**Kick-off: six-rotor heavy-lift drone for hire**

Our customer hires drones to mast and power-line crews, who fly tools and steel fittings up to places without a road. The crews aren't careful owners. They set the machines down hard, stack them in vans and fly them several hundred times a year. The customer wants a six-rotor drone flown through video goggles, supplied without batteries. Plan for 600 a year.

What it must do:

- Carry 7.5 kg, packed in the customer's pod: 65 mm wide, 175 mm long and 220 mm high, held by three 30 mm straps.
- Run on three of the customer's 8-cell packs at 29.6 V. Each is 155 x 73 x 46 mm, weighs 1.15 kg and has an XT60 lead.
- Hover fully loaded on about 3,000 W.
- Use 15 inch propellers, turning at no more than 7,600 rpm.
- Span no more than 1.5 m over the turning propellers.
- Weigh under 5 kg without packs and load.
- Start and land, loaded, on the flat 1.2 m square board that goes out with every hire. Pod, packs and frame must stand a landing at 2 g.
- Let the pilot's camera, a standard 19 mm unit, be set 25 degrees up or down.

Crews connect packs one at a time and not always equally charged. A free battery connector must not be live, and no pack may charge another.

It works outdoors in dust and dew, but doesn't fly in rain.

Most repairs will be broken arms. The depot should change one within 30 minutes, using hand tools.

Factory cost should stay under 1,700 euros without packs. At this volume, tooling has to earn its place.

Processes and suppliers are open. Please come back with a layout, the load cases behind it, and a plain list of what you can't yet prove.

---

**What the rotors and frame must carry**

The mass budget is 4.15 kg empty. With aluminium plates and tubes my tally, leads included, runs nearer 4.7 kg, so I size at 4.7. With 3.45 kg of packs and 7.5 kg of load, take-off is 15.65 kg, or 154 N. That is 26 N a rotor in hover. I ask for 50 N at peak, which gives 300 N, nearly twice the weight.

The arm's flight case is therefore 50 N upward at the motor. At 2 g the pod presses on its seat with about 148 N and the packs with 68 N.

**Where a tall, heavy pod can ride**

Slung below, a 220 mm pod needs legs of more than that length, and hirers will break them. On top, the drone needs no legs. The price is a high centre of mass: about 105 mm above the ground, 12 mm over the blades. The feet stand far enough out that it tips only beyond 70 degrees.

Strap slots divide the top plate into three bays. The middle one is 75 mm wide for the 65 mm pod, and 200 mm of its length is free. The side bays are 73.5 mm wide for the 73 mm packs, two stacked on one side and one on the other. The odd pack moves the balance by 1.15 x 80 / 15.65 = 6 mm, which the rotors trim out.

**Arm length and arm type**

The motors sit at 470 mm radius. The span is 940 + 381 = 1,321 mm and neighbouring discs clear each other by 89 mm. At 400 mm radius the gap would be 19 mm. Using the full 1.5 m would lengthen the free arm from 282 to 371 mm and more than double its bending. The blades pass the nearest pack corner by about 160 mm.

Folding arms would pack smaller, but nothing in the brief asks for that, and a hinge wears in hire use. The arms are fixed.

**A tube that passes its own plug**

Each arm is a 25 x 1 mm tube in 7075-T6. Its 23 mm bore passes the 19 x 9 mm motor plug, so an arm can be wired before it is fitted. A 20 mm tube could not pass it, and would bend twice as far.

If the whole moment reached the root's screw holes, the stress would be 50 x 302 / 364 = 41 MPa, or about 125 MPa at the hole edge. Yield is near 500. The free length bends 1 mm at peak thrust. Carbon tubes would save about 200 g in all, but on my estimate the mass limit doesn't need that and the cost limit argues against it.

**Taking the arm's moment into two plates**

Two 2 mm plates of 6061-T6 lie 38 mm apart. The root moment of 15 N m becomes a pair of forces, 15.1 / 0.040 = 378 N, one in each plate. Four M3 screws a side share it at 95 N each.

The screw heads set the plate thickness. An M3 countersink is 1.66 mm deep and leaves a 0.34 mm land. Flush heads matter under the pod and close to the ground. Carbon laminate would be lighter, but aluminium also cools the six speed controllers bolted to the lower plate. Six standoffs tie the plates together around the middle.

**One extrusion for each end of the arm**

At 3,600 a year, a die for each end fitting should pay for itself. The root socket is a 38 mm square box with a ring inside. The tube is bonded into it over 38.5 mm and pegged by two screws.

The motor mount combines a motor flange, a clamp ring and a fin. The fin takes the clamp screws and is also the foot. Milled from solid, most of the block would become chips. Sawn from profile, the mount needs only boring, drilling, counterboring, tapping and a slit.

**Rotor drive**

I expect about 0.7 N m in hover and 1.4 N m at 7,600 rpm, both to be measured. A bought 350 rpm/V outrunner gives 60 / (2 pi x 350) = 0.027 N m/A, so it draws 26 A and 52 A. It is rated for 0.95 N m lasting, and its controller for 80 A. The propeller sits directly on the shaft, so there is no reducer. Two 686 bearings, 26 mm apart, carry the shaft. Clockwise rotors have left-hand nuts, so driving tightens every nut.

**Three packs that don't meet until arming**

Hover takes 3,000 / 29.6 = 101 A, or 34 A through each 60 A inlet. On the distribution board each pack has its own switch, which blocks current both ways while it is open. The switches stay open until arming, and close only when the packs agree within 0.5 V. Closed, they pass current only out of their packs. Plain switches would let packs up to 0.5 V apart exchange current until the rotors load them, and would leave the inlet of a pulled pack live.

Braking rotors couldn't feed the packs through such switches, so the speed controllers are set to let the rotors coast. At 7,600 rpm a coasting motor gives 7,600 / 350 = 21.7 V. A drained pack still has 8 x 3.3 = 26.4 V, so nothing flows back. Coasting rotors slow down less quickly, and how steadily the loaded drone flies with them is to be tested.

The flight controller floats under the top plate on gel rings. At 30 g on 1.4 N/mm it rings at 34 Hz, well below the rotors at 63 to 127 Hz.

**Leads and small fittings**

Three motor leads run inside each tube and turn up through a notch at its end. All sockets on the flight controller differ in pole count, so no lead fits the wrong one.

The camera sits between the plates, its lens level with the nose edge when it looks straight ahead. Its holder, the video antenna's foot and the two receiver aerial holders are printed in nylon powder. Only 600 to 1,200 of each are needed, too few for moulds.

The video antenna is 300 mm long and unscrews for the van. One of 168 mm would end 54 mm below the top of a full-height pod, which would shade it straight ahead. At 300 mm the middle of its cap stands 64 mm above the pod. The pod's front edge is 323 mm ahead of it, so it sees over that edge down to 11 degrees. Whether the long stem stands the rotors' shaking is to be tested. Bent flat, it would reach the rear blades, so a bent antenna is replaced before flight.

**Building and repairing it**

The lower plate is fitted with standoffs, distribution board and speed controllers. Each arm is built complete with its motor, then screwed down and plugged in. The top plate is fitted out separately, stood upright at the tail while its six battery lugs are screwed on, then tilted down. Propellers go on last.

An arm leaves with its socket after eight screws and one plug. The tube covers the motor screws, so a motor comes off with its mount.

**Check against the brief**

- Load of 7.5 kg: the pod fits. Thrust of 300 N against 154 N is to be tested.
- Packs: they fit at the stated size, with only 0.5 mm to spare across the width. A swollen pack may not, so the outer strap slots must move out and the fit is to be tested.
- Hover at 3,000 W: to be tested.
- Propellers and 7,600 rpm: 15 inch fitted; top speed to be tested. Full packs could exceed it (33.6 x 350 = 11,760 rpm unloaded), so a speed limit has to be added.
- Span: met, 1,321 mm of the 1,500 allowed.
- Empty mass: not shown. The estimate, about 4.7 kg, is only 0.3 under the limit; all pieces and leads are to be weighed.
- Landing board: the feet fit, within a 1.0 m circle. That leaves the pilot 0.1 m each way, so landing on it is to be tested.
- Landing at 2 g: to be tested, once the fins are longer. I estimate about 60 MPa in the top plate, against a yield of 240. On three feet, at 102 N each, the tubes reach about 255 MPa at their hole edges.
- Camera: met, 30 degrees each way against 25 asked.
- Dead connectors: provided for, armed or not; short-circuit test to come.
- No cross-charging: provided for, armed or not, by switches that pass current only out of their packs; to be tested with packs 0.5 V apart. Packs further apart can't be armed together; the customer has yet to be asked about that.
- Steady flight, loaded, with coasting rotors: to be tested.
- Long antenna stem under the rotors' shaking: to be tested.
- Dust and dew: anodised plates and tubes, lacquered boards and stainless screws; to be tested. The motors are open, so their bearings and windings need proof from the supplier.
- Arm change in 30 minutes: to be timed.
- Stacking in vans: not provided for. Feet would stand on the shaft ends below, so a rack is needed.
- Several hundred flights a year: not shown. Fatigue and bearing life have to be worked out.
- Cost: not costed; all parts and both dies must be priced before release. Aluminium instead of carbon, two extrusions, bought drives and printed holders serve it.

One weak spot I can't accept: a full-height pod still shades the video antenna from a pilot more than 11 degrees below straight ahead. In level flight that is anyone nearer than about five times the flying height, so a pilot flying home nose first could lose his picture and hit someone. Before release the picture must get a clear way down past the pod, and the link must be flown with a steel load. Where a second antenna can sit ahead of the pod, and how the transmitter feeds both, has to be worked out. The model has only the one at the tail.

Other weak spots; I accept only the second:

- The belly stands 3 mm above the board, and four screw heads under it only 1.6 mm. At 2 g I expect about half a millimetre left under those heads if all six feet share the load. On three, the arms bend about 2 mm and the heads strike, so the fins must be longer. A stone or rough grass will touch.
- The pod bay is narrow, and suits only dense loads.
- Full thrust needs at least 6 x 1.4 x 796 / 29.6 = 226 A, more than the inlets' 180 A. The flight controller allows it for 2 s only. The inlets' maker must confirm that, or peak thrust must come down.

design.py (build123d, millimetres) builds the pieces and their assembly, and ends with product, the parts list, where each made piece names the folder of its shop programs. Its other words: bodies: what moves as one, the first standing still; joins: how the copies of a body hold; joints: a tree, each at 0 in the pose drawn; cables: drawn only; order: each copy with the way it comes from, and how far; show: about six seconds of the product at work; yearly: how many are made in a year; spec: the ratings, loads, sizes and flows of such a product; drives: what moves each axis; tools: tool points with their payload; balances: it walks, flies, swims or balances. Part 1 of 2:

FILE: design.py
"""Six-rotor heavy-lift aircraft with 15 inch propellers. The nose points to -Y."""
import math

from build123d import *


# ---- Layout
ARMS = [240, 180, 120, 60, 0, 300]  # rotors 1 to 6, clockwise from the nose
SPINS = [1, -1, 1, -1, 1, -1]  # 1: counter-clockwise from above
BLADE_ANGLES = [2, 57, 4, 57, 1, 59]
MOTOR_R = 470
AXIS_Z = 24  # the aircraft rests on the fins of its motor mounts
BODY_GAP, PLATE_T = 38, 2
DECK_Z, ROOF_Z = AXIS_Z - BODY_GAP / 2, AXIS_Z + BODY_GAP / 2
BELLY_Z, TOP_Z = DECK_Z - PLATE_T, ROOF_Z + PLATE_T

# ---- Screws: ISO 273 clearance holes, ISO 10642 countersink
CLEAR = {2: 2.4, 2.5: 2.9, 3: 3.4, 4: 4.5}
TAP_DRILL, SINK_D = 2.5, 6.72
PEG_HOLE = 3.1
INSERT_D, INSERT_L, INSERT_HOLE = 3.5, 4, 5.5

# ---- Plates
SIDE_R, TIP_R, TIP_W, SCALLOP_R, TIP_FILLET = 153.5, 190, 40, 42, 1.5
EDGE_BREAK = 0.3  # on plates and tubes, wherever a hand, strap or lead meets a cut edge
ROOT_R, ACCESS_D = 168, 20
SOCKET_SCREW_X, SOCKET_SCREW_Y = 13.5, 14.5
TIE_D, TIE_YS = 2.5, (-15.5, -21.5)
SIDE_HOLE_R, SIDE_HOLE_PITCH, SIDE_HOLE_ANGLES = 150, 22, (30, 150)
STANDOFF_R = 83
STRAP_W, STRAP_L, STRAP_FILLET = 6, 33, 1.6
STRAP_X, STRAP_OUTER_X, STRAP_PITCH = 40.5, 120, 58.5
# The strap slots part the top plate into three bays. The payload rides in the middle one under three 30 mm straps, and the packs in the side
#   bays, ahead of their inlets: two at -X, one at +X. Nothing hangs below, so the loaded aircraft starts and lands on its fins
LOAD_AT, PACK_X = (0, 0, TOP_Z), (STRAP_X + STRAP_OUTER_X) / 2
STACK_PITCH, STACK_D = 30.5, 3  # 30.5 mm board standard
WINDOW, WINDOW_AT = 14, (-10.5, -29)

# ---- Root socket
SOCKET_L, SOCKET_W, SOCKET_WALL = 40, 38, 1.8
SOCKET_RING_D, SOCKET_NECK, SOCKET_WEB = 29, 8, 2
SOCKET_BOSS_W, SOCKET_BOSS_H = 7.5, 5.5
PROFILE_FILLET, LEAD_IN = 0.6, 0.4
SOCKET_SEAT, SHOULDER_D, SHOULDER_L = 25.15, 24.2, 1.5  # the tube is bonded into the seat, against the shoulder

# ---- Arm tube
TUBE_D, TUBE_WALL = 25, 1  # precision tube, h9
TUBE_FROM, TUBE_TO = ROOT_R - SOCKET_L / 2 + SHOULDER_L, 516
NOTCH_W, NOTCH_L, NOTCH_FILLET = 14, 11, 3.5
ROOT_BREAK = 0.2  # leaves the tube's end a land on the socket's shoulder

# ---- Motor mount
MOUNT_L, MOUNT_W, MOUNT_TOP, MOUNT_FLANGE, MOUNT_RING_D = 54, 34, 16.5, 3.2, 31
FIN_W, RING_FILLET, SLIT_W = 8, 1.2, 1
MOUNT_SEAT = 25.05  # H7; the three clamp screws draw this play shut
CLAMP_PITCH, CLAMP_DROP = 17.5, 19.5
SPOT_D, SPOT_Y = 6, 15.1
MOTOR_PCD, MOTOR_POCKET_D = 30, 8  # 4 x M4 on 30, the pattern of 42 and 43 mm motors
SEAT_Z = AXIS_Z + MOUNT_TOP

# ---- Motor, 4320 outrunner; heights are from its seat
CAN_D, CAN_WALL, CAN_FROM, CAN_TO = 53, 2.7, 13, 38
BELL_TOP, BELL_RIM, BELL_ROUND, BELL_SEAM, SPOKES, SPOKE_W, SPOKE_T = 42.5, 4, 3, 0.3, 3, 8, 2.5
BOSS_D, BOSS_TOP, COLLAR_T = 17, 45.5, 1.5
BASE_D, FOOT_D, FOOT_H = 30, 8.5, 7
STATOR_D, STATOR_H, STATOR_FROM, TEETH = 43, 20, 15, 12
YOKE_D, TOOTH_W, SHOE_T, SLOT_GAP, COIL_T = 24, 4, 1.2, 2, 1.6
MAGNETS, MAGNET_GAP, AIR_GAP = 14, 2, 0.3
STEM_D, BEARING_D, BEARING_W, RACE_D, BEARING_ZS = 17, 13, 5, 8.2, (5, 31)  # 686 bearings
SHAFT_D, SHAFT_TOP, SHAFT_THREAD = 6, 69, 12
SERRATIONS, SERRATION_W, SERRATION_H = 18, 0.8, 0.4  # in the collar

# ---- Propeller, 15 x 8 inch
PROP_R, BLADES = 190.5, 3
HUB_D, HUB_H, HUB_BORE, HUB_DRAFT = 22, 15, 6.03, 1
HUB_RIM, HUB_GROOVE, HUB_ROUND = 1.5, (2, 0.8), 0.5
EDGE_T, CAMBER, TIP_ROUND, HEEL_ROUND, ROOT_BLEND = 0.9, 0.3, 7, 5, 1.5
BLADE = [  # radius, leading edge, trailing edge, height of the chord, blade angle, thickness
    (6, 7, -6, 7, 38, 4.4), (20, 11.5, -9.5, 6.7, 29, 4.3), (37, 15, -12.5, 6.7, 25, 4), (55, 17, -14.5, 6.7, 22.5, 3.7),
    (74, 17.5, -15, 6.8, 21.5, 3.4), (93, 17.5, -14.5, 7, 19, 3.1), (112, 16.5, -13, 7.4, 16, 2.8), (132, 14.5, -11, 7.9, 14, 2.4),
    (152, 12, -9, 8.2, 12, 2.1), (172, 9, -7.5, 8.4, 10.5, 1.8), (192, 6, -6, 8.5, 9.5, 1.5)]
NUT_AF, NUT_FLANGE_D, NUT_H = 10, 14, 7.5

# ---- Standoffs, boards and speed controllers
STANDOFF_D, STANDOFF_THREAD, STANDOFF_DRILLED = 7, 7, 10
FC_PITCH, FC_SIZE, FC_T, FC_FILLET, FC_HOLE = 60, 74, 1.6, 4, 6.2
# The board floats between two gel rings on each post: 30 g on 4 x 0.35 N/mm rings at 34 Hz, and 20 Hz sideways; the rotors fly at 63 to 127 Hz.
DAMPER_D, DAMPER_BORE, DAMPER_H = 8, 4.8, 7  # 8 long when free
POST_D, POST_HEAD_D, POST_HEAD_H, POST_THREAD = 4, 9, 1.5, 8
FC_Z = ROOF_Z - DAMPER_H - FC_T
FC_POWER_X, FC_RADIO_X, FC_VIDEO_X, FC_CONTROL_Y, FC_CAMERA_Y, FC_SPARE_Y = 3, -12, 14, -4, -14, 8  # sockets
PDB_SIDE_R, PDB_CORNER_R, PDB_T, PDB_HOLE_R, PDB_HOLE_ANGLES = 60, 65, 2, 58, (30, 90, 150, 210, 330)  # five screws: it fits one way only
BOARD_HOLE, SPACER_D, SPACER_H = 3.2, 7, 3
PDB_Z = DECK_Z + SPACER_H
PDB_TOP = PDB_Z + PDB_T
OUTLET_R, OUTLET_Y, OUTLET_HOLE, SIGNAL_Y = 53, 4.5, 2.4, 13.5
FEED_XS, FEED_Y, FEED_PITCH, FEED_HOLE = (-31, -6, 19), 30, 12.5, 5.6  # the plus terminals; each minus stands a pitch further on
TERMINAL_D, TERMINAL_H, LUG_D, LUG_T, LUG_L, BARREL_D, BARREL_L = 9, 8, 8, 1, 17, 5.5, 9  # M4
AUX_PADS, PDB_POWER_AT, PDB_CONTROL_AT = [(14, -53), (14, -57)], (-7, -49), (0, -57)
FILM_T, FILM_PLAY, FILM_HOLE, HEAT_PAD, HEAT_PAD_AT = 0.25, 0.3, 7.5, (66, 32), (-6, 8)  # under the board
ESC_R, ESC_L, ESC_W, ESC_H, ESC_SCREW_PITCH, ESC_PORT_Z, ESC_LEAD_IN = 101, 46, 26, 12, 24, 7, 1
PHASE_PLUG, PHASE_TONGUE, PHASE_PITCH = (10, 19, 9), (7, 16, 6), 5  # MR60; it passes through the tube
POWER_PLUG_L = 8

# ---- XT60: square at the plus pole, chamfered at the minus pole
XT60_L, XT60_W, XT60_CHAMFER, XT60_FILLET, XT60_WALL, XT60_DEPTH, XT60_PITCH, XT60_PIN = 15.5, 8.1, 2.7, 0.8, 0.9, 8, 7.2, 3.5

# ---- Battery inlets, XT60E-M
INLET_XS, INLET_Y, INLET_SCREW_PITCH = (-70, -40, 70), 113.5, 20.3
INLET_H, INLET_PLAY, INLET_FLANGE_L, INLET_FLANGE_T, INLET_CUP, PIN_RECESS = 12, 0.2, 27, 4.5, 4, 1
INLET_CORNER = 1.1  # of the opening in the plate

# ---- Camera, radios and antennas
CAMERA_W, CAMERA_L, CAMERA_Z, LENS_D, LENS_L = 19, 12, 25, 14, 8  # 19 mm camera standard, M12 lens
HOLDER_W, HOLDER_H, HOLDER_L, EAR_W, EAR_H, HOLDER_PLAY = 29, 30, 18, 40, 9, 0.3
HOLDER_LIP, TILT_ROOM = 2, 12.7  # behind its front frame the camera tilts 30 degrees up and down
PAD_D = 6  # the side screws clamp the camera between two pads
HOLDER_SCREW_X, HOLDER_SCREW_Y, CAMERA_PIVOT = 14.5, -148.5, 12
VTX_AT, VTX_PITCH, VTX_SIZE, VTX_H, VTX_POST = (28, 135.5), 20, 28, 7, 3  # 20 mm board standard
RX_AT, RX_SIZE = (-18, 112), (22, 13, 4)
DIPOLE_ANGLES, DIPOLE_R, DIPOLE_L, DIPOLE_D, DIPOLE_Z = (90, 150), 185, 62, 3, 4  # half a wave at 2.4 GHz, a quarter wave clear of the plates
OUTRIGGER_SCREW_RS, OUTRIGGER_W, OUTRIGGER_H, OUTRIGGER_HEAD = (136, 146), 10, 7, 20
STUB_AT, STUB_D, STUB_H = (VTX_AT[0] + STACK_PITCH / 2, VTX_AT[1] + STACK_PITCH / 2), 5, 7
SMA_AT, SMA_D, SMA_HOLE, SMA_AF, SMA_NUT_H, SMA_PANEL = (-16, 159.5), 6.35, 6.5, 8, 1.5, 2.5  # SMA, 1/4-36
SMA_MATE, SMA_FREE = 4.5, 1  # the plug seats on the socket's end, clear of the panel nut
SMA_TIP = SMA_NUT_H + SMA_FREE + SMA_MATE
MAST_X, MAST_W, MAST_FROM, MAST_TO, MAST_UNDER, MAST_TOP_Z = -18, 24, 142, 165.5, 7, 45.5
MAST_SCREWS, MAST_EYE_DROP = [(-24, 147), (-17, 147)], 4.5
COUPLING_H, WHIP_D, WHIP_FOOT, WHIP_L, WHIP_LEAN, CAP_LEAN = 10, 3.5, 7, 259, 16.5, 8  # the cap looks over a 220 mm pod
SLEEVE_D, CAP_D, CAP_H, CAP_FLUTES, FLUTE_D, FLUTE_DEPTH = 4.6, 13, 17, 6, 4, 0.7
AUX_PLUG, AUX_AT, AUX_TURN = (12, 5.2, 10.2), (90, -95), 83  # XT30

UP = (Align.CENTER, Align.CENTER, Align.MIN)
DOWN = (Align.CENTER, Align.CENTER, Align.MAX)


def turned(angle, x, y=0):
    c, s = math.cos(math.radians(angle)), math.sin(math.radians(angle))
    return (x * c - y * s, x * s + y * c)


def square(pitch, centre=(0, 0)):
    return [(centre[0] + i * pitch / 2, centre[1] + j * pitch / 2) for i in (-1, 1) for j in (-1, 1)]


def round_arms(points):
    return [turned(a, *p) for a in ARMS for p in points]


# ---- Hole patterns
SOCKET_HOLES = [(i * SOCKET_SCREW_X, j * SOCKET_SCREW_Y) for i in (-1, 1) for j in (-1, 1)]
MOTOR_HOLES = [turned(45 + 90 * k, MOTOR_PCD / 2) for k in range(4)]
CLAMP_XS = (-CLAMP_PITCH, 0, CLAMP_PITCH)
STANDOFFS = [turned(a + 30, STANDOFF_R) for a in ARMS]
FRAME_SCREWS = round_arms([(ROOT_R + x, y) for x, y in SOCKET_HOLES]) + STANDOFFS
ACCESS_HOLES = round_arms([(ROOT_R, 0)])
TIE_HOLES = round_arms([(ROOT_R, y) for y in TIE_YS]) + [turned(a, SIDE_HOLE_R, s * SIDE_HOLE_PITCH / 2) for a in SIDE_HOLE_ANGLES for s in (-1, 1)]
STRAP_SLOTS = [(s * STRAP_X, k * STRAP_PITCH) for s in (-1, 1) for k in (-1, 0, 1)] + [(s * STRAP_OUTER_X, 0) for s in (-1, 1)]
FC_HOLES = square(FC_PITCH)
VTX_HOLES = square(VTX_PITCH, VTX_AT)
STACK_HOLES = square(STACK_PITCH) + square(STACK_PITCH, VTX_AT)
SPARE_HOLES = [p for p in STACK_HOLES if p != STUB_AT]  # the bumper's barb needs a square edge
INLETS = [(x, INLET_Y) for x in INLET_XS]
HOLDER_SCREWS = [(s * HOLDER_SCREW_X, HOLDER_SCREW_Y) for s in (-1, 1)]
FITTING_SCREWS = [(x + s * INLET_SCREW_PITCH / 2, y) for x, y in INLETS for s in (-1, 1)] + HOLDER_SCREWS + MAST_SCREWS
PDB_HOLES = [turned(a, PDB_HOLE_R) for a in PDB_HOLE_ANGLES]
ESC_HOLES = round_arms([(ESC_R + s * ESC_SCREW_PITCH / 2, 0) for s in (-1, 1)])
OUTRIGGER_HOLES = [turned(a, r) for a in DIPOLE_ANGLES for r in OUTRIGGER_SCREW_RS]
BOTTOM_SCREWS = FRAME_SCREWS + ESC_HOLES
TERMINALS = [(x + k * FEED_PITCH, FEED_Y) for x in FEED_XS for k in (0, 1)]


# ======================================================================= made pieces
def plate_outline():
    """A hexagon whose corners run out into six flat tips through concave arcs."""
    centre_y = TIP_W / 2 + SCALLOP_R
    centre_x = (SIDE_R + SCALLOP_R - centre_y * math.sin(math.radians(30))) / math.cos(math.radians(30))
    reach = turned(30, SCALLOP_R)
    foot = (centre_x - reach[0], centre_y - reach[1])
    tip = (TIP_R, centre_y - math.sqrt(SCALLOP_R**2 - (TIP_R - centre_x) ** 2))
    with BuildSketch() as outline:
        with BuildLine():
            for a in range(0, 360, 60):
                RadiusArc(turned(a, foot[0], -foot[1]), turned(a, tip[0], -tip[1]), SCALLOP_R)
                Line(turned(a, tip[0], -tip[1]), turned(a, *tip))
                RadiusArc(turned(a, *tip), turned(a, *foot), SCALLOP_R)
                Line(turned(a, *foot), turned(a + 60, foot[0], -foot[1]))
        make_face()
        fillet([v for v in outline.vertices() if math.hypot(v.X, v.Y) > TIP_R], TIP_FILLET)
    return outline.sketch


def xt60_outline(grow=0, radius=XT60_FILLET):
    """The shell's section, grown all round; the minus pole lies toward +X."""
    with BuildSketch() as outline:
        Rectangle(XT60_L + 2 * grow, XT60_W + 2 * grow)
        chamfer(outline.vertices().group_by(Axis.X)[-1], XT60_CHAMFER + grow * (2 - math.sqrt(2)))
        fillet(outline.vertices(), radius)
    return outline.sketch


def inlet_opening():
    return xt60_outline(INLET_PLAY, INLET_CORNER)


def make_top_plate():
    with BuildPart() as plate:
        extrude(plate_outline(), PLATE_T, dir=(0, 0, 1))
        with BuildSketch():
            with Locations(ACCESS_HOLES):
                Circle(ACCESS_D / 2)
            with Locations(STRAP_SLOTS):
                RectangleRounded(STRAP_W, STRAP_L, STRAP_FILLET)
            with Locations(WINDOW_AT):
                RectangleRounded(WINDOW, WINDOW, STRAP_FILLET)
            for d, places in ((TIE_D, TIE_HOLES), (STACK_D, SPARE_HOLES)):
                with Locations(places):
                    Circle(d / 2)
        extrude(amount=PLATE_T, mode=Mode.SUBTRACT)
        chamfer(plate.faces().filter_by(Plane.XY).edges(), EDGE_BREAK)
        with BuildSketch():
            with Locations(INLETS):
                add(inlet_opening())
            for d, places in ((STACK_D, [STUB_AT]), (CLEAR[2], VTX_HOLES), (CLEAR[2.5], FITTING_SCREWS)):
                with Locations(places):
                    Circle(d / 2)
        extrude(amount=PLATE_T, mode=Mode.SUBTRACT)
        with Locations(Plane.XY.offset(PLATE_T)), Locations(FRAME_SCREWS + FC_HOLES):
            CounterSinkHole(CLEAR[3] / 2, SINK_D / 2, PLATE_T, 90)
    return plate.part


def make_bottom_plate():
    with BuildPart() as plate:
        extrude(plate_outline(), PLATE_T, dir=(0, 0, 1))
        with BuildSketch():
            with Locations(ACCESS_HOLES):
                Circle(ACCESS_D / 2)
            with Locations(TIE_HOLES):
                Circle(TIE_D / 2)
        extrude(amount=PLATE_T, mode=Mode.SUBTRACT)
        chamfer(plate.faces().filter_by(Plane.XY).edges(), EDGE_BREAK)
        with BuildSketch():
            with Locations(OUTRIGGER_HOLES):
                Circle(CLEAR[2.5] / 2)
        extrude(amount=PLATE_T, mode=Mode.SUBTRACT)
        with Locations([Location(p, (180, 0, 0)) for p in BOTTOM_SCREWS + PDB_HOLES]):
            CounterSinkHole(CLEAR[3] / 2, SINK_D / 2, PLATE_T, 90)
    return plate.part


def socket_profile():
    """The extrusion: a box with four screw bosses, and a ring on two necks and two webs."""
    with BuildSketch() as profile:
        Rectangle(SOCKET_W, BODY_GAP)
        Rectangle(SOCKET_W - 2 * SOCKET_WALL, BODY_GAP - 2 * SOCKET_WALL, mode=Mode.SUBTRACT)
        with GridLocations(SOCKET_W - SOCKET_BOSS_W, BODY_GAP - SOCKET_BOSS_H, 2, 2):
            Rectangle(SOCKET_BOSS_W, SOCKET_BOSS_H)
        Circle(SOCKET_RING_D / 2)
        Rectangle(SOCKET_NECK, BODY_GAP)
        Rectangle(SOCKET_W, SOCKET_WEB)
        fillet(profile.vertices(), PROFILE_FILLET)
        Circle(SHOULDER_D / 2, mode=Mode.SUBTRACT)
    return profile.sketch


def make_root_socket():
    with BuildPart() as socket:
        extrude(Plane.YZ * socket_profile(), SOCKET_L / 2, both=True)
        with Locations(Plane.YZ.offset(SOCKET_L / 2)):
            Hole(SOCKET_SEAT / 2, SOCKET_L - SHOULDER_L)
        chamfer(socket.edges().filter_by(GeomType.CIRCLE).filter_by(lambda e: abs(e.radius - SOCKET_SEAT / 2) < 0.01).sort_by(Axis.X)[-1], LEAD_IN)
        for side in (0, 180):
            with Locations(Rot(side, 0, 0) * Pos(0, 0, BODY_GAP / 2)):
                CounterSinkHole(3 / 2, SINK_D / 2, BODY_GAP / 2, 90)
                with Locations(SOCKET_HOLES):
                    Hole(3 / 2, SOCKET_BOSS_H + 1)
    return socket.part


def make_arm_tube():
    """Along X, with the aircraft's centre at its origin."""
    with BuildPart() as tube:
        with BuildSketch(Plane.YZ.offset(TUBE_FROM)):
            Circle(TUBE_D / 2)
            Circle(TUBE_D / 2 - TUBE_WALL, mode=Mode.SUBTRACT)
        extrude(amount=TUBE_TO - TUBE_FROM)
        chamfer(tube.faces().sort_by(Axis.X)[0].outer_wire().edges(), ROOT_BREAK)
        root, tip = tube.faces().filter_by(Axis.X).sort_by(Axis.X)
        chamfer(root.inner_wires().edges() + tip.edges(), EDGE_BREAK)
        with BuildSketch():
            with Locations((TUBE_TO, 0)):
                RectangleRounded(2 * NOTCH_L, NOTCH_W, NOTCH_FILLET)
        extrude(amount=TUBE_D, both=True, mode=Mode.SUBTRACT)
        skin = tube.faces().sort_by(SortBy.AREA)[-1]
        chamfer([e for e in skin.edges() if e.center().X > MOTOR_R and abs(e.center().Y) < NOTCH_W / 2 + 0.01], EDGE_BREAK)
        with Locations(Pos(ROOT_R, 0, 0), Pos(MOTOR_R, 0, 0) * Rot(90, 0, 0)):
            Cylinder(PEG_HOLE / 2, 2 * TUBE_D, mode=Mode.SUBTRACT)
    return tube.part


def mount_profile(bore=MOUNT_SEAT):
    """The extrusion: motor flange, clamp ring and fin. The slit is sawn afterwards."""
    with BuildSketch() as profile:
        Circle(MOUNT_RING_D / 2)
        with Locations((0, MOUNT_TOP)):
            Rectangle(MOUNT_W, MOUNT_FLANGE, align=(Align.CENTER, Align.MAX))
        Rectangle(FIN_W, AXIS_Z, align=(Align.CENTER, Align.MAX))
        on_ring = [v for v in profile.vertices() if math.hypot(v.X, v.Y) < MOUNT_RING_D / 2 + 0.1 and abs(v.Y) > 1]
        fillet(on_ring, RING_FILLET)
        fillet([v for v in profile.vertices() if abs(v.X) > MOUNT_W / 2 - 0.1 or v.Y < 0.1 - AXIS_Z], PROFILE_FILLET)
        Circle(bore / 2, mode=Mode.SUBTRACT)
    return profile.sketch


def make_motor_mount():
    with BuildPart() as mount:
        extrude(Plane.YZ * mount_profile(), MOUNT_L / 2, both=True)
        chamfer(mount.edges().filter_by(GeomType.CIRCLE).filter_by(lambda e: abs(e.radius - MOUNT_SEAT / 2) < 0.01).sort_by(Axis.X)[0], LEAD_IN)
        with Locations(Plane.XY.offset(MOUNT_TOP - MOUNT_FLANGE)), Locations(MOTOR_HOLES):
            Cylinder(MOTOR_POCKET_D / 2, 2 * AXIS_Z, align=DOWN, mode=Mode.SUBTRACT)
            Cylinder(CLEAR[4] / 2, MOUNT_FLANGE, align=UP, mode=Mode.SUBTRACT)
        for side in (90, -90):
            with Locations(Rot(side, 0, 0) * Pos(0, 0, MOUNT_RING_D / 2)):
                CounterBoreHole(3 / 2, SPOT_D / 2, MOUNT_RING_D / 2 - SPOT_Y, MOUNT_RING_D / 2)
        with Locations([Pos(x, 0, -CLAMP_DROP) * Rot(-90, 0, 0) for x in CLAMP_XS]):
            Cylinder(CLEAR[3] / 2, FIN_W, align=UP, mode=Mode.SUBTRACT)
            Cylinder(3 / 2, FIN_W, align=DOWN, mode=Mode.SUBTRACT)
        Box(MOUNT_L, SLIT_W, AXIS_Z, align=DOWN, mode=Mode.SUBTRACT)
    return mount.part


def make_standoff():
    with BuildPart() as post:
        Cylinder(STANDOFF_D / 2, BODY_GAP)
        chamfer(post.edges().filter_by(GeomType.CIRCLE), LEAD_IN)
        for side in (0, 180):
            with Locations(Rot(side, 0, 0) * Pos(0, 0, BODY_GAP / 2)):
                Hole(3 / 2, STANDOFF_THREAD)
                Hole(TAP_DRILL / 2, STANDOFF_DRILLED)
    return post.part


def make_camera_holder():
    """Hangs under the nose. Origin: the middle of its upper front edge."""
    window = CAMERA_W + 2 * HOLDER_PLAY
    with BuildPart() as holder:
        with BuildSketch(Plane.XZ) as front:
            Rectangle(EAR_W, EAR_H, align=(Align.CENTER, Align.MAX))
            Rectangle(HOLDER_W, HOLDER_H, align=(Align.CENTER, Align.MAX))
            fillet([v for v in front.vertices() if v.Y < -1], 1.5)
            with Locations((0, CAMERA_Z - ROOF_Z)):
                RectangleRounded(window, window + 1, 0.8, mode=Mode.SUBTRACT)
        extrude(amount=-HOLDER_L)
        with Locations((0, HOLDER_LIP, CAMERA_Z - ROOF_Z + TILT_ROOM)):
            Box(window, HOLDER_L, HOLDER_H, align=(Align.CENTER, Align.MIN, Align.MAX), mode=Mode.SUBTRACT)
        with Locations([Pos(s * window / 2, CAMERA_PIVOT, CAMERA_Z - ROOF_Z) * Rot(0, -90 * s, 0) for s in (-1, 1)]):
            Cone(PAD_D / 2 + 1.5, PAD_D / 2, HOLDER_PLAY, align=UP)
        with Locations([(x, y + SIDE_R) for x, y in HOLDER_SCREWS]):
            Hole(INSERT_D / 2, INSERT_HOLE)
        with Locations((0, CAMERA_PIVOT, CAMERA_Z - ROOF_Z)):
            Cylinder(CLEAR[2] / 2, EAR_W, rotation=(0, 90, 0), mode=Mode.SUBTRACT)
    return holder.part


def make_antenna_holder():
    """Hooks round the tail edge of the top plate. Origin: the aircraft's axis at the plate's underside."""
    top = MAST_TOP_Z - ROOF_Z
    with BuildPart() as holder:
        with BuildSketch(Plane.XY.offset(-MAST_UNDER)):
            with Locations((MAST_X, (MAST_FROM + MAST_TO) / 2)):
                RectangleRounded(MAST_W, MAST_TO - MAST_FROM, 3)
        extrude(amount=MAST_UNDER + top)
        with Locations((MAST_X, SIDE_R + HOLDER_PLAY, 0)):
            Box(MAST_W, MAST_TO - MAST_FROM, top, align=(Align.CENTER, Align.MAX, Align.MIN), mode=Mode.SUBTRACT)
        with Locations(MAST_SCREWS):
            Hole(INSERT_D / 2, INSERT_HOLE)
        with BuildSketch(Plane.XY.offset(top - SMA_PANEL)):
            with Locations(SMA_AT):
                RegularPolygon(SMA_AF / 2 + HOLDER_PLAY, 6, major_radius=False)
        extrude(amount=-MAST_UNDER - top, mode=Mode.SUBTRACT)
        with Locations(SMA_AT):
            Hole(SMA_HOLE / 2)
        with Locations((*SMA_AT, top - MAST_EYE_DROP)):
            Cylinder(TIE_D / 2, MAST_W, align=UP, rotation=(0, 90, 0), mode=Mode.SUBTRACT)
    return holder.part


def make_dipole_holder():
    """Stands on the bottom plate and carries a dipole out past its edge, along X. Origin: the aircraft's axis on that plate."""
    start, end = OUTRIGGER_SCREW_RS[0] - OUTRIGGER_W / 2, DIPOLE_R + OUTRIGGER_H / 2
    with BuildPart() as holder:
        with BuildSketch() as plan:
            with Locations((end, 0)):
                Rectangle(end - start, OUTRIGGER_W, align=(Align.MAX, Align.CENTER))
                Rectangle(OUTRIGGER_H, OUTRIGGER_HEAD, align=(Align.MAX, Align.CENTER))
            fillet(plan.vertices(), 1.5)
        extrude(amount=OUTRIGGER_H)
        with Locations([(r, 0) for r in OUTRIGGER_SCREW_RS]):
            Cylinder(INSERT_D / 2, INSERT_HOLE, align=UP, mode=Mode.SUBTRACT)
        with Locations((DIPOLE_R, 0, DIPOLE_Z)):
            Cylinder(DIPOLE_D / 2 + 0.1, OUTRIGGER_HEAD, rotation=(90, 0, 0), mode=Mode.SUBTRACT)
            Box(DIPOLE_D + 0.2, OUTRIGGER_HEAD, OUTRIGGER_H, align=UP, mode=Mode.SUBTRACT)
        with Locations((DIPOLE_R, 0, DIPOLE_Z - DIPOLE_D / 2)):
            Box(DIPOLE_R - SIDE_R, DIPOLE_D, OUTRIGGER_H, align=(Align.MAX, Align.CENTER, Align.MIN), mode=Mode.SUBTRACT)
    return holder.part


def pdb_outline():
    cut = (PDB_CORNER_R - PDB_SIDE_R * math.cos(math.radians(30))) / math.sin(math.radians(30))
    return [turned(a, PDB_SIDE_R, s * cut) for a in range(0, 360, 60) for s in (-1, 1)]


def make_distribution_board():
    with BuildPart() as board:
        with BuildSketch():
            Polygon(*pdb_outline(), align=None)
            with Locations(PDB_HOLES):
                Circle(BOARD_HOLE / 2, mode=Mode.SUBTRACT)
            with Locations(TERMINALS):
                Circle(FEED_HOLE / 2, mode=Mode.SUBTRACT)
            with Locations(round_arms([(OUTLET_R, OUTLET_Y), (OUTLET_R, -OUTLET_Y)])):
                Circle(OUTLET_HOLE / 2, mode=Mode.SUBTRACT)
        extrude(amount=PDB_T)
    return board.part


def make_insulating_film():
    """Lies between the distribution board's solder joints and the bottom plate."""
    with BuildPart() as film:
        with BuildSketch():
            Polygon(*pdb_outline(), align=None)
            with Locations(PDB_HOLES):
                Circle(FILM_HOLE / 2, mode=Mode.SUBTRACT)
            with Locations(HEAT_PAD_AT):
                Rectangle(*(side + 2 * FILM_PLAY for side in HEAT_PAD), mode=Mode.SUBTRACT)
        extrude(amount=FILM_T)
    return film.part


def make_flight_controller():
    with BuildPart() as board:
        with BuildSketch():
            RectangleRounded(FC_SIZE, FC_SIZE, FC_FILLET)
            with Locations(FC_HOLES):
                Circle(FC_HOLE / 2, mode=Mode.SUBTRACT)
        extrude(amount=FC_T)
    return board.part


# ======================================================================= the motor, a bought unit
def make_motor_base():
    low, high = BEARING_ZS
    with BuildPart() as base:
        with BuildSketch():
            Circle(BASE_D / 2)
            with Locations(MOTOR_HOLES):
                Circle(FOOT_D / 2)
        extrude(amount=FOOT_H)
        Cylinder(YOKE_D / 2 - 1, STATOR_FROM, align=UP)
        Cylinder(STEM_D / 2, high + BEARING_W, align=UP)
        Hole(BEARING_D / 2 - 1)
        Cylinder(BEARING_D / 2, low + BEARING_W, align=UP, mode=Mode.SUBTRACT)
        with Locations((0, 0, high)):
            Cylinder(BEARING_D / 2, BEARING_W, align=UP, mode=Mode.SUBTRACT)
        with Locations(MOTOR_HOLES):
            Cylinder(4 / 2, FOOT_H, align=UP, mode=Mode.SUBTRACT)
    return base.part


def make_motor_stator():
    with BuildPart() as stator:
        with BuildSketch(Plane.XY.offset(STATOR_FROM)):
            Circle(STATOR_D / 2)
            Circle(STATOR_D / 2 - SHOE_T, mode=Mode.SUBTRACT)
            with PolarLocations(STATOR_D / 2, TEETH, 180 / TEETH):
                Rectangle(4 * SHOE_T, SLOT_GAP, mode=Mode.SUBTRACT)
            with PolarLocations(0, TEETH):
                Rectangle(STATOR_D / 2 - SHOE_T / 2, TOOTH_W, align=(Align.MIN, Align.CENTER))
            Circle(YOKE_D / 2)
            Circle(STEM_D / 2, mode=Mode.SUBTRACT)
        extrude(amount=STATOR_H)
    return stator.part


def make_motor_winding():
    """A coil on each tooth, joined below by the ring of links between them."""
    inner, outer = YOKE_D / 2 + 1.5, STATOR_D / 2 - SHOE_T - 0.5
    with BuildPart() as coil:
        with BuildSketch(Plane.YZ.offset(inner)):
            with Locations((0, STATOR_FROM + STATOR_H / 2)):
                RectangleRounded(TOOTH_W + 2 * COIL_T, STATOR_H + 3 * COIL_T, 1.5 * COIL_T)
                Rectangle(TOOTH_W, STATOR_H, mode=Mode.SUBTRACT)
        extrude(amount=outer - inner)
    with BuildPart() as winding:
        with PolarLocations(0, TEETH):
            add(coil.part)
        with BuildSketch(Plane.XY.offset(STATOR_FROM - 2 * COIL_T)):
            Circle(inner + 2 * COIL_T)
            Circle(inner + COIL_T / 2, mode=Mode.SUBTRACT)
        extrude(amount=COIL_T)
    return winding.part


def make_motor_bell():
    """The spoked cap and the can that carries the magnets."""
    r, seat = CAN_D / 2, BEARING_ZS[1] + BEARING_W
    with BuildPart() as bell:
        with BuildSketch(Plane.XZ) as half:
            Polygon((r - CAN_WALL, CAN_FROM), (r - 0.4, CAN_FROM), (r, CAN_FROM + 0.4), (r, BELL_TOP), (r - BELL_RIM, BELL_TOP),
                    (r - BELL_RIM, CAN_TO + 1), (r - CAN_WALL, CAN_TO), align=None)
            fillet(half.vertices().sort_by_distance((r, BELL_TOP))[0], BELL_ROUND)
            with Locations((r, CAN_TO)):
                RegularPolygon(BELL_SEAM, 4, mode=Mode.SUBTRACT)
            Polygon((SHAFT_D / 2, seat), (RACE_D / 2, seat), (RACE_D / 2, seat + 1), (BOSS_D / 2, BELL_TOP - SPOKE_T - 1), (BOSS_D / 2, BOSS_TOP - COLLAR_T), (SHAFT_D / 2, BOSS_TOP - COLLAR_T), align=None)
        revolve(axis=Axis.Z)
        with BuildSketch(Plane.XY.offset(BELL_TOP)) as spider:
            Circle(r - BELL_ROUND - 0.2)
            with BuildSketch(mode=Mode.PRIVATE) as windows:
                Circle(r - BELL_RIM)
                Circle(BOSS_D / 2 + 1, mode=Mode.SUBTRACT)
                with PolarLocations(0, SPOKES):
                    Rectangle(r, SPOKE_W, align=(Align.MIN, Align.CENTER), mode=Mode.SUBTRACT)
                fillet(windows.vertices(), 2.5)
            add(windows.sketch, mode=Mode.SUBTRACT)
            Circle(SHAFT_D / 2, mode=Mode.SUBTRACT)
        extrude(amount=-SPOKE_T)
    return bell.part


def make_motor_magnets():
    """Fourteen arc magnets on their spacing ring."""
    with BuildPart() as ring:
        with BuildSketch(Plane.XY.offset(STATOR_FROM - 1)):
            Circle(CAN_D / 2 - CAN_WALL)
            Circle(STATOR_D / 2 + AIR_GAP, mode=Mode.SUBTRACT)
        extrude(amount=STATOR_H + 1)
        with Locations((0, 0, STATOR_FROM)), PolarLocations(CAN_D / 2, MAGNETS, 180 / MAGNETS):
            Box(CAN_D / 4, MAGNET_GAP, STATOR_H, align=UP, mode=Mode.SUBTRACT)
    return ring.part


def make_motor_shaft():
    """With the serrated collar that bites into the propeller's hub, and the washer and screw in its lower end that keep the bell on."""
    low = BEARING_ZS[0]
    with BuildPart() as shaft:
        with Locations((0, 0, low)):
            Cylinder(SHAFT_D / 2, SHAFT_TOP - low, align=UP)
            Cylinder(RACE_D / 2, 1, align=DOWN)
            Cylinder(SHAFT_D / 2 - 0.2, 3, align=DOWN)
        with Locations((0, 0, BOSS_TOP)):
            Cylinder(BOSS_D / 2, COLLAR_T, align=DOWN)
            with PolarLocations(RACE_D / 2, SERRATIONS):
                Box(BOSS_D / 2, SERRATION_W, SERRATION_H, align=(Align.MIN, Align.CENTER, Align.MAX), mode=Mode.SUBTRACT)
        chamfer(shaft.edges().sort_by(Axis.Z)[-1], 0.6)
    return shaft.part


def make_ring(outside, bore, height, align=UP):
    with BuildPart() as ring:
        Cylinder(outside / 2, height, align=align)
        Hole(bore / 2)
    return ring.part


# ======================================================================= the propellers, bought balanced
def blade_line(row, side):
    """Points from the leading to the trailing edge: the back (side 1), the face (-1) or the mean line (0)."""
    radius, lead, trail, height, angle, thick = row
    slope = math.tan(math.radians(angle))
    points = []
    for u in (0, 0.03, 0.1, 0.22, 0.4, 0.6, 0.8, 1):
        y = lead + (trail - lead) * u
        half = EDGE_T / 2 + (thick - EDGE_T) * 1.3 * math.sqrt(u) * (1 - u)
        points.append((y, height + y * slope + CAMBER * thick * 4 * u * (1 - u) + side * half))
    return points


def make_blade():
    with BuildPart() as blade:
        for row in BLADE:
            back, face = blade_line(row, 1), blade_line(row, -1)
            with BuildSketch(Plane.YZ.offset(row[0])):
                with BuildLine():
                    Spline(back)
                    Line(back[-1], face[-1])
                    Spline(face[::-1])
                    Line(face[0], back[0])
                make_face()
        loft()
        with BuildSketch() as plan:
            lead, trail, back = BLADE[-1][1] + 0.5, BLADE[-1][2] - 0.3, PROP_R - 3 * HUB_D
            Polygon((0, -2 * HUB_D), (back, trail - HUB_D), (PROP_R, trail), (PROP_R, lead), (back, lead + HUB_D), (0, 2 * HUB_D), align=None)
            heel, tip = plan.vertices().group_by(Axis.X)[-1].sort_by(Axis.Y)
            fillet(tip, TIP_ROUND)
            fillet(plan.vertices().sort_by_distance(heel)[0], HEEL_ROUND)
        extrude(amount=HUB_H, mode=Mode.INTERSECT)
    return blade.part


def make_propeller_ccw():
    blade = make_blade()
    with BuildPart() as prop:
        with BuildSketch(Plane.XZ) as half:
            r, lean = HUB_D / 2, HUB_H / 2 * math.tan(math.radians(HUB_DRAFT))
            Polygon((0, 0), (r - lean, 0), (r, HUB_H / 2), (r - lean, HUB_H), (0, HUB_H), align=None)
            fillet(half.vertices().sort_by_distance((r, HUB_H))[0], HUB_ROUND)
            with Locations((r - HUB_RIM, HUB_H)):
                Rectangle(*HUB_GROOVE, align=(Align.MAX, Align.MAX), mode=Mode.SUBTRACT)
        revolve(axis=Axis.Z)
        with PolarLocations(0, BLADES):
            add(blade)
        fillet([e for e in prop.edges().filter_by(GeomType.BSPLINE) if all(math.hypot((e @ t).X, (e @ t).Y) < r + lean for t in (0, 0.5, 1))], ROOT_BLEND)
        Cylinder(HUB_BORE / 2, HUB_H, align=UP, mode=Mode.SUBTRACT)
    return prop.part


def make_propeller_cw():
    with BuildPart() as prop:
        add(make_propeller_ccw())
        mirror(about=Plane.XZ, mode=Mode.REPLACE)
    return prop.part


# ======================================================================= other bought parts
def make_countersunk_screw(d, length):  # ISO 10642
    with BuildPart() as screw:
        with BuildSketch(Plane.XZ):
            Polygon((0, 0), (0, -length), (0.4 * d, -length), (d / 2, 0.1 * d - length), (d / 2, -0.62 * d), (1.12 * d, 0), align=None)
        revolve(axis=Axis.Z)
        with BuildSketch():
            RegularPolygon(d / 3, 6, major_radius=False)
        extrude(amount=-0.44 * d, mode=Mode.SUBTRACT)
    return screw.part


def make_button_screw(d, length, head_d, head_h):  # ISO 7380, ISO 7045
    with BuildPart() as screw:
        with BuildSketch(Plane.XZ):
            with BuildLine():
                Polyline((0.22 * head_d, head_h), (0, head_h), (0, -length), (0.38 * d, -length), (d / 2, 0.12 * d - length), (d / 2, 0), (head_d / 2, 0), (head_d / 2, 0.15 * head_h))
                RadiusArc((head_d / 2, 0.15 * head_h), (0.22 * head_d, head_h), -0.6 * head_d)
            make_face()
        revolve(axis=Axis.Z)
        with BuildSketch(Plane.XY.offset(head_h)):
            RegularPolygon(0.32 * d, 6, major_radius=False)
        extrude(amount=-0.65 * head_h, mode=Mode.SUBTRACT)
    return screw.part


def make_nut(d, flats, hexagon, height, flange_d=0):
    """A hexagon nut; what stands above the hexagon holds the nylon ring."""
    with BuildPart() as nut:
        with BuildSketch():
            RegularPolygon(flats / 2, 6, major_radius=False)
        extrude(amount=hexagon)
        if height > hexagon:
            Cylinder(0.47 * flats, height, align=UP)
            fillet(nut.edges().sort_by(Axis.Z)[-1], 0.07 * flats)
        if flange_d:
            with BuildSketch(Plane.XZ):
                Polygon((0, 0), (flange_d / 2, 0), (flange_d / 2, 1), (flats / 2 - 0.5, 2.2), (0, 2.2), align=None)
            revolve(axis=Axis.Z)
        Hole(d / 2)
    return nut.part


def make_speed_controller():
    with BuildPart() as case:
        with BuildSketch():
            RectangleRounded(ESC_L, ESC_W, 2)
        extrude(amount=ESC_H)
        chamfer(case.edges().group_by(Axis.Z)[0], ESC_LEAD_IN)
        with Locations((0, 0, ESC_H)), GridLocations(0, 3.2, 1, 7):
            Box(ESC_L - 16, 1.8, 2.5, align=DOWN, mode=Mode.SUBTRACT)
        with BuildSketch(Plane.YZ.offset(ESC_L / 2)):
            with Locations((0, ESC_PORT_Z)):
                add(phase_tongue())
        extrude(amount=-PHASE_TONGUE[0], mode=Mode.SUBTRACT)
        with BuildSketch(Plane.YZ.offset(-ESC_L / 2)):
            with Locations((0, ESC_PORT_Z)):
                add(xt60_outline(-XT60_WALL, 0.3), rotation=180)
        extrude(amount=XT60_DEPTH, mode=Mode.SUBTRACT)
        chamfer(case.faces().sort_by(Axis.X)[0].inner_wires().edges(), ESC_LEAD_IN)
        with GridLocations(ESC_SCREW_PITCH, 0, 2, 1):
            Cylinder(3 / 2, 7, align=UP, mode=Mode.SUBTRACT)
    return case.part


def phase_tongue(tight=0):
    """One end is square and one round, so that the plug goes in one way only."""
    with BuildSketch() as tongue:
        Rectangle(PHASE_TONGUE[1] + tight, PHASE_TONGUE[2] + tight)
        fillet(tongue.vertices().group_by(Axis.X)[0], PHASE_TONGUE[2] / 2 - 0.5)
    return tongue.sketch


def make_phase_plug():
    with BuildPart() as plug:
        with BuildSketch(Plane.YZ):
            RectangleRounded(*PHASE_PLUG[1:], 2)
        extrude(amount=PHASE_PLUG[0])
        extrude(Plane.YZ * phase_tongue(0.05), -PHASE_TONGUE[0])
    return plug.part


def make_power_plug():
    with BuildPart() as plug:
        with BuildSketch(Plane.YZ):
            add(xt60_outline(), rotation=180)
        extrude(amount=-POWER_PLUG_L)
        with BuildSketch(Plane.YZ):
            add(xt60_outline(0.025 - XT60_WALL, 0.3), rotation=180)
        extrude(amount=XT60_DEPTH)
    return plug.part


def make_battery_inlet():
    """Origin: the underside of the top plate."""
    with BuildPart() as inlet:
        extrude(Plane.XY.offset(PLATE_T) * xt60_outline(), INLET_H, dir=(0, 0, -1))
        with BuildSketch():
            SlotOverall(INLET_FLANGE_L, XT60_W)
            with GridLocations(INLET_SCREW_PITCH, 0, 2, 1):
                Circle(2.5 / 2, mode=Mode.SUBTRACT)
        extrude(amount=-INLET_FLANGE_T)
        extrude(Plane.XY.offset(PLATE_T) * xt60_outline(-XT60_WALL, 0.3), XT60_DEPTH, dir=(0, 0, -1), mode=Mode.SUBTRACT)
        with GridLocations(XT60_PITCH, 0, 2, 1):
            Hole(XT60_PIN / 2)
    return inlet.part


def make_inlet_pin():
    with BuildPart() as pin:
        with Locations((0, 0, PLATE_T - PIN_RECESS)):
            Cylinder(XT60_PIN / 2, INLET_H + INLET_CUP - PIN_RECESS, align=DOWN)
        fillet(pin.edges().sort_by(Axis.Z)[-1], 1)
    return pin.part


def make_terminal():
    """Its spigot is soldered into the distribution board."""
    with BuildPart() as terminal:
        Cylinder(TERMINAL_D / 2, TERMINAL_H, align=UP)
        Cylinder(FEED_HOLE / 2 - 0.1, PDB_T, align=DOWN)
        Hole(4 / 2)
    return terminal.part


def make_lug():
    """Its barrel points along +Y."""
    with BuildPart() as lug:
        with BuildSketch():
            Circle(LUG_D / 2)
            Rectangle(BARREL_D - 1, LUG_L - BARREL_L + 1, align=(Align.CENTER, Align.MIN))
            Circle(CLEAR[4] / 2, mode=Mode.SUBTRACT)
        extrude(amount=LUG_T)
        with BuildSketch(Plane.XZ.offset(-LUG_L)):
            with Locations((0, BARREL_D / 2 - LUG_T / 2)):
                Circle(BARREL_D / 2)
        extrude(amount=BARREL_L)
    return lug.part


def make_heat_pad():
    with BuildPart() as pad:
        Box(*HEAT_PAD, SPACER_H, align=UP)
    return pad.part


def make_damper():
    """Origin: on the board's face; its spigot sits in the board's hole."""
    with BuildPart() as damper:
        Cylinder(DAMPER_D / 2, DAMPER_H, align=UP)
        Cylinder(FC_HOLE / 2, FC_T / 2, align=DOWN)
        Hole(DAMPER_BORE / 2)
    return damper.part


def make_damper_post():
    length = 2 * DAMPER_H + FC_T
    with BuildPart() as post:
        Cylinder(POST_D / 2, length, align=DOWN)
        with Locations((0, 0, -length)):
            Cylinder(POST_HEAD_D / 2, POST_HEAD_H, align=DOWN)
        Hole(3 / 2, POST_THREAD)
        with BuildSketch(Plane.XY.offset(-length - POST_HEAD_H)):
            RegularPolygon(1, 6, major_radius=False)
        extrude(amount=2, mode=Mode.SUBTRACT)
    return post.part

def make_camera():
    """Looks along -Y. Origin: on the axis of its two side screws."""
    with BuildPart() as camera:
        with BuildSketch(Plane.XZ.offset(CAMERA_PIVOT - LENS_L)):
            RectangleRounded(CAMERA_W, CAMERA_W, 1.5)
        extrude(amount=-CAMERA_L)
        with Locations(Plane.XZ.offset(CAMERA_PIVOT - LENS_L)):
            Cylinder(LENS_D / 2 - 1, LENS_L, align=UP)
        with Locations(Plane.XZ.offset(CAMERA_PIVOT)):
            Cylinder(LENS_D / 2, LENS_L / 2, align=DOWN)
            Cone(LENS_D / 4, LENS_D / 2 - 1, 1.2, align=DOWN, mode=Mode.SUBTRACT)
        for side in (90, -90):
            with Locations(Rot(0, side, 0) * Pos(0, 0, CAMERA_W / 2)):
                Hole(2 / 2, 4)
    return camera.part


def make_video_transmitter():
    with BuildPart() as case:
        with BuildSketch(Plane.XY.offset(-VTX_POST)):
            RectangleRounded(VTX_SIZE, VTX_SIZE, 4)
        extrude(amount=-VTX_H)
        with Locations((0, 0, -VTX_POST - VTX_H)), GridLocations(3, 0, 5, 1):
            Box(1.6, VTX_SIZE, 2, align=UP, mode=Mode.SUBTRACT)
        with Locations(square(VTX_PITCH)):
            Cylinder(2.25, VTX_POST, align=DOWN)
            Cylinder(2 / 2, 7, align=DOWN, mode=Mode.SUBTRACT)
    return case.part


def make_receiver():
    with BuildPart() as receiver:
        with BuildSketch():
            RectangleRounded(*RX_SIZE[:2], 1)
        extrude(amount=RX_SIZE[2])
    return receiver.part


def make_receiver_antenna():
    with BuildPart() as dipole:
        Cylinder(DIPOLE_D / 2, DIPOLE_L, rotation=(90, 0, 0))
        fillet(dipole.edges().filter_by(GeomType.CIRCLE), 1)
    return dipole.part


def make_bumper():
    """A rubber stub whose waist sits in a hole of the top plate."""
    with BuildPart() as stub:
        with Locations((0, 0, PLATE_T)):
            Cylinder(STUB_D / 2, STUB_H, align=UP)
        fillet(stub.edges().sort_by(Axis.Z)[-1], 1.8)
        Cylinder(STACK_D / 2, PLATE_T, align=UP)
        Cone(STACK_D / 2 - 0.3, STACK_D / 2 + 0.4, 2, align=DOWN)
    return stub.part


def make_antenna_socket():
    """Origin: the top of the antenna holder."""
    with BuildPart() as socket:
        with BuildSketch(Plane.XY.offset(-SMA_PANEL)):
            RegularPolygon(SMA_AF / 2, 6, major_radius=False)
        extrude(amount=-2)
        with Locations((0, 0, -SMA_PANEL)):
            Cylinder(SMA_D / 2, SMA_PANEL + SMA_TIP, align=UP)
            Cylinder(2, MAST_UNDER + 2, align=DOWN)
    return socket.part


def make_antenna_plug():
    with BuildPart() as plug:
        with BuildSketch():
            RegularPolygon(SMA_AF / 2, 6, major_radius=False)
        extrude(amount=COUPLING_H - 2)
        Cylinder(SMA_AF / 2 - 1, COUPLING_H, align=UP)
        Cylinder(SMA_D / 2, SMA_MATE, align=UP, mode=Mode.SUBTRACT)
    return plug.part


def whip_points():
    """The stem's centre line in Y and Z: upright, leaning back, and straighter again at the cap."""
    knee = Vector(0, COUPLING_H + WHIP_FOOT)
    neck = knee + Vector(turned(90 - WHIP_LEAN, WHIP_L))
    return [Vector(0, COUPLING_H), knee, neck, neck + Vector(turned(90 - CAP_LEAN, WHIP_FOOT))]


def make_antenna_stem():
    with BuildPart() as stem:
        with BuildLine(Plane.YZ) as path:
            FilletPolyline([(p.X, p.Y) for p in whip_points()], radius=30)
        with BuildSketch(Plane.XY.offset(COUPLING_H)):
            Circle(WHIP_D / 2)
        sweep(path=path.wire())
        with BuildSketch(Plane.XY.offset(COUPLING_H)):
            Circle(SLEEVE_D / 2)
        sweep(path=path.wire().trim(0, 0.09))
    return stem.part


def make_antenna_cap():
    with BuildPart() as cap:
        with BuildSketch(Plane.XZ) as half:
            Polygon((0, 0), (SLEEVE_D / 2, 0), (SLEEVE_D / 2, 2), (CAP_D / 2, 4.5), (CAP_D / 2, CAP_H), (0, CAP_H), align=None)
            fillet(half.vertices().group_by(Axis.X)[-1], 2)
        revolve(axis=Axis.Z)
        with PolarLocations((CAP_D + FLUTE_D) / 2 - FLUTE_DEPTH, CAP_FLUTES):
            Cylinder(FLUTE_D / 2, CAP_H, align=UP, mode=Mode.SUBTRACT)
    return cap.part


def make_load_plug():
    with BuildPart() as plug:
        with BuildSketch(Plane.YZ) as end:
            Rectangle(*AUX_PLUG[1:], align=(Align.CENTER, Align.MIN))
            chamfer(end.vertices().group_by(Axis.Y)[-1], 1.4)
        extrude(amount=AUX_PLUG[0] / 2, both=True)
        with Locations([Pos(AUX_PLUG[0] / 2, 0, AUX_PLUG[2] / 2 + s * 2.5) * Rot(0, 90, 0) for s in (-1, 1)]):
            Hole(1, 6)
    return plug.part


# ======================================================================= places
ON_ARM = [Rot(0, 0, a) * Pos(0, 0, AXIS_Z) for a in ARMS]
AT_ROOT = [arm * Pos(ROOT_R, 0, 0) for arm in ON_ARM]
AT_MOUNT = [arm * Pos(MOTOR_R, 0, 0) for arm in ON_ARM]
AT_MOTOR = [mount * Pos(0, 0, SEAT_Z - AXIS_Z) for mount in AT_MOUNT]
AT_ROTOR = [motor * Rot(0, 0, blade - a) for motor, a, blade in zip(AT_MOTOR, ARMS, BLADE_ANGLES)]
AT_ANTENNA = Pos(*SMA_AT, MAST_TOP_Z + SMA_TIP - SMA_MATE)
AT_CAMERA = Pos(0, CAMERA_PIVOT - SIDE_R, CAMERA_Z)
AT_ESC = [Rot(0, 0, a) * Pos(ESC_R, 0, DECK_Z) for a in ARMS]
AT_DIPOLE = [Rot(0, 0, a) * Pos(0, 0, DECK_Z) for a in DIPOLE_ANGLES]
FROM_BELOW = Rot(180, 0, 0)

if __name__ == "__main__":
    socket, tube, mount, standoff = make_root_socket(), make_arm_tube(), make_motor_mount(), make_standoff()
    ccw, cw = make_propeller_ccw(), make_propeller_cw()
    base, stator, winding = make_motor_base(), make_motor_stator(), make_motor_winding()
    bell, magnets, shaft = make_motor_bell(), make_motor_magnets(), make_motor_shaft()
    outer_race, inner_race = make_ring(BEARING_D, RACE_D + 0.1, BEARING_W), make_ring(RACE_D, SHAFT_D, BEARING_W)
    esc, phase_plug, power_plug, inlet, inlet_pin = make_speed_controller(), make_phase_plug(), make_power_plug(), make_battery_inlet(), make_inlet_pin()
    terminal, lug, damper, damper_post = make_terminal(), make_lug(), make_damper(), make_damper_post()
    dipole_holder, dipole = make_dipole_holder(), make_receiver_antenna()
    spacer, insert = make_ring(SPACER_D, BOARD_HOLE, SPACER_H), make_ring(INSERT_D, 2.5, INSERT_L, DOWN)
    plate_screw, long_screw = make_countersunk_screw(3, 8), make_countersunk_screw(3, 12)
    clamp_screw, side_screw, motor_screw = make_button_screw(3, 8, 5.7, 1.65), make_button_screw(3, 4, 5.7, 1.65), make_button_screw(4, 8, 7.6, 2.2)
    fitting_screw, small_screw = make_button_screw(2.5, 6, 4.7, 1.4), make_button_screw(2, 8, 4, 1.6)
    lock_nut, prop_nut = make_nut(3, 5.5, 2.4, 4), make_nut(SHAFT_D, NUT_AF, 5.5, NUT_H, NUT_FLANGE_D)
    whip_end = whip_points()[-1]
    assembly = Compound(children=[
        Pos(0, 0, BELLY_Z) * make_bottom_plate(),  # Bottom plate-1
        Pos(0, 0, ROOF_Z) * make_top_plate(),  # Top plate-1
        *[at * socket for at in AT_ROOT],  # Root socket
        *[Pos(*p, AXIS_Z) * standoff for p in STANDOFFS],  # Standoff
        *[at * tube for at in ON_ARM],  # Arm tube
        *[at * mount for at in AT_MOUNT],  # Motor mount
        *[at * base for at in AT_MOTOR],  # Motor base
        *[at * stator for at in AT_MOTOR],  # Motor stator
        *[at * winding for at in AT_MOTOR],  # Motor winding
        *[at * Pos(0, 0, z) * outer_race for at in AT_MOTOR for z in BEARING_ZS],  # Motor bearing outer ring
        *[at * Pos(0, 0, z) * inner_race for at in AT_ROTOR for z in BEARING_ZS],  # Motor bearing inner ring
        *[at * shaft for at in AT_ROTOR[0::2]],  # Motor shaft CCW
        *[at * shaft for at in AT_ROTOR[1::2]],  # Motor shaft CW
        *[at * bell for at in AT_ROTOR],  # Motor bell
        *[at * magnets for at in AT_ROTOR],  # Motor rotor magnets
        *[at * Pos(0, 0, BOSS_TOP) * ccw for at in AT_ROTOR[0::2]],  # Propeller CCW
        *[at * Pos(0, 0, BOSS_TOP) * cw for at in AT_ROTOR[1::2]],  # Propeller CW
        *[at * Pos(0, 0, BOSS_TOP + HUB_H) * prop_nut for at in AT_ROTOR[0::2]],  # Propeller lock nut CCW
        *[at * Pos(0, 0, BOSS_TOP + HUB_H) * prop_nut for at in AT_ROTOR[1::2]],  # Propeller lock nut CW
        Pos(0, 0, PDB_Z) * make_distribution_board(),  # Distribution board-1
        *[Pos(*p, DECK_Z) * spacer for p in PDB_HOLES],  # Board spacer
        Pos(0, 0, DECK_Z) * make_insulating_film(),  # Insulating film-1
        Pos(*HEAT_PAD_AT, DECK_Z) * make_heat_pad(),  # Thermal pad-1
        *[Pos(*p, PDB_TOP) * terminal for p in TERMINALS],  # Battery terminal
        *[Pos(*p, PDB_TOP + TERMINAL_H) * lug for p in TERMINALS],  # Battery lug
        *[at * esc for at in AT_ESC],  # Speed controller
        *[at * Pos(-ESC_L / 2, 0, ESC_PORT_Z) * power_plug for at in AT_ESC],  # Power plug
        *[at * Pos(ESC_L / 2, 0, ESC_PORT_Z) * phase_plug for at in AT_ESC],  # Phase plug
        Pos(*AUX_AT, DECK_Z) * Rot(0, 0, AUX_TURN) * make_load_plug(),  # Load plug-1
        Pos(0, 0, FC_Z) * make_flight_controller(),  # Flight controller-1
        *[Pos(*p, FC_Z + FC_T / 2) * Rot(side, 0, 0) * Pos(0, 0, FC_T / 2) * damper for side in (0, 180) for p in FC_HOLES],  # Damper
        *[Pos(*p, ROOF_Z) * damper_post for p in FC_HOLES],  # Damper post
        *[Pos(*p, ROOF_Z) * inlet for p in INLETS],  # Battery inlet
        *[Pos(x + s * XT60_PITCH / 2, y, ROOF_Z) * inlet_pin for x, y in INLETS for s in (-1, 1)],  # Battery inlet pin
        Pos(0, -SIDE_R, ROOF_Z) * make_camera_holder(),  # Camera holder-1
        AT_CAMERA * make_camera(),  # Camera-1
        Pos(*VTX_AT, ROOF_Z) * make_video_transmitter(),  # Video transmitter-1
        Pos(*RX_AT, DECK_Z) * make_receiver(),  # Receiver-1
        *[at * dipole_holder for at in AT_DIPOLE],  # Dipole holder
        *[at * Pos(DIPOLE_R, 0, DIPOLE_Z) * dipole for at in AT_DIPOLE],  # Receiver antenna
        Pos(*STUB_AT, ROOF_Z) * make_bumper(),  # Bumper-1
        Pos(0, 0, ROOF_Z) * make_antenna_holder(),  # Antenna holder-1
        Pos(*SMA_AT, MAST_TOP_Z) * make_antenna_socket(),  # Antenna socket-1
        Pos(*SMA_AT, MAST_TOP_Z) * make_nut(SMA_D, SMA_AF, SMA_NUT_H, SMA_NUT_H),  # Antenna socket nut-1
        AT_ANTENNA * make_antenna_plug(),  # Antenna plug-1
        AT_ANTENNA * make_antenna_stem(),  # Antenna stem-1
        AT_ANTENNA * Pos(0, whip_end.X, whip_end.Y) * Rot(-CAP_LEAN, 0, 0) * make_antenna_cap(),  # Antenna cap-1
        *[Pos(*p, ROOF_Z) * insert for p in HOLDER_SCREWS + MAST_SCREWS],  # Insert
        *[Pos(*p, DECK_Z) * FROM_BELOW * insert for p in OUTRIGGER_HOLES],  # Insert
        *[Pos(*p, BELLY_Z) * FROM_BELOW * plate_screw for p in BOTTOM_SCREWS],  # Bottom screw, thread lock
        *[Pos(*p, TOP_Z) * plate_screw for p in FRAME_SCREWS],  # Top screw, thread lock
        *[Pos(*p, TOP_Z) * plate_screw for p in FC_HOLES],  # Damper screw, thread lock
        *[at * Rot(side, 0, 0) * Pos(0, 0, BODY_GAP / 2) * plate_screw for at in AT_ROOT for side in (0, 180)],  # Arm screw, thread lock
        *[Pos(*p, BELLY_Z) * FROM_BELOW * long_screw for p in PDB_HOLES],  # Board screw
        *[Pos(*p, PDB_TOP) * lock_nut for p in PDB_HOLES],  # Lock nut
        *[Pos(*p, PDB_TOP + TERMINAL_H + LUG_T) * motor_screw for p in TERMINALS],  # Terminal screw, locking patch
        *[at * Pos(*p, -MOUNT_FLANGE) * FROM_BELOW * motor_screw for at in AT_MOTOR for p in MOTOR_HOLES],  # Motor screw, thread lock
        *[at * Pos(x, FIN_W / 2, -CLAMP_DROP) * Rot(-90, 0, 0) * clamp_screw for at in AT_MOUNT for x in CLAMP_XS],  # Clamp screw, thread lock
        *[at * Rot(side, 0, 0) * Pos(0, 0, SPOT_Y) * side_screw for at in AT_MOUNT for side in (-90, 90)],  # Side screw, thread lock
        *[Pos(*p, TOP_Z) * fitting_screw for p in FITTING_SCREWS],  # Fitting screw, thread lock
        *[Pos(*p, BELLY_Z) * FROM_BELOW * fitting_screw for p in OUTRIGGER_HOLES],  # Fitting screw, thread lock
        *[Pos(*p, TOP_Z) * small_screw for p in VTX_HOLES],  # Transmitter screw, thread lock
        *[AT_CAMERA * Rot(0, side, 0) * Pos(0, 0, HOLDER_W / 2) * small_screw for side in (90, -90)],  # Camera screw, locking patch
    ])
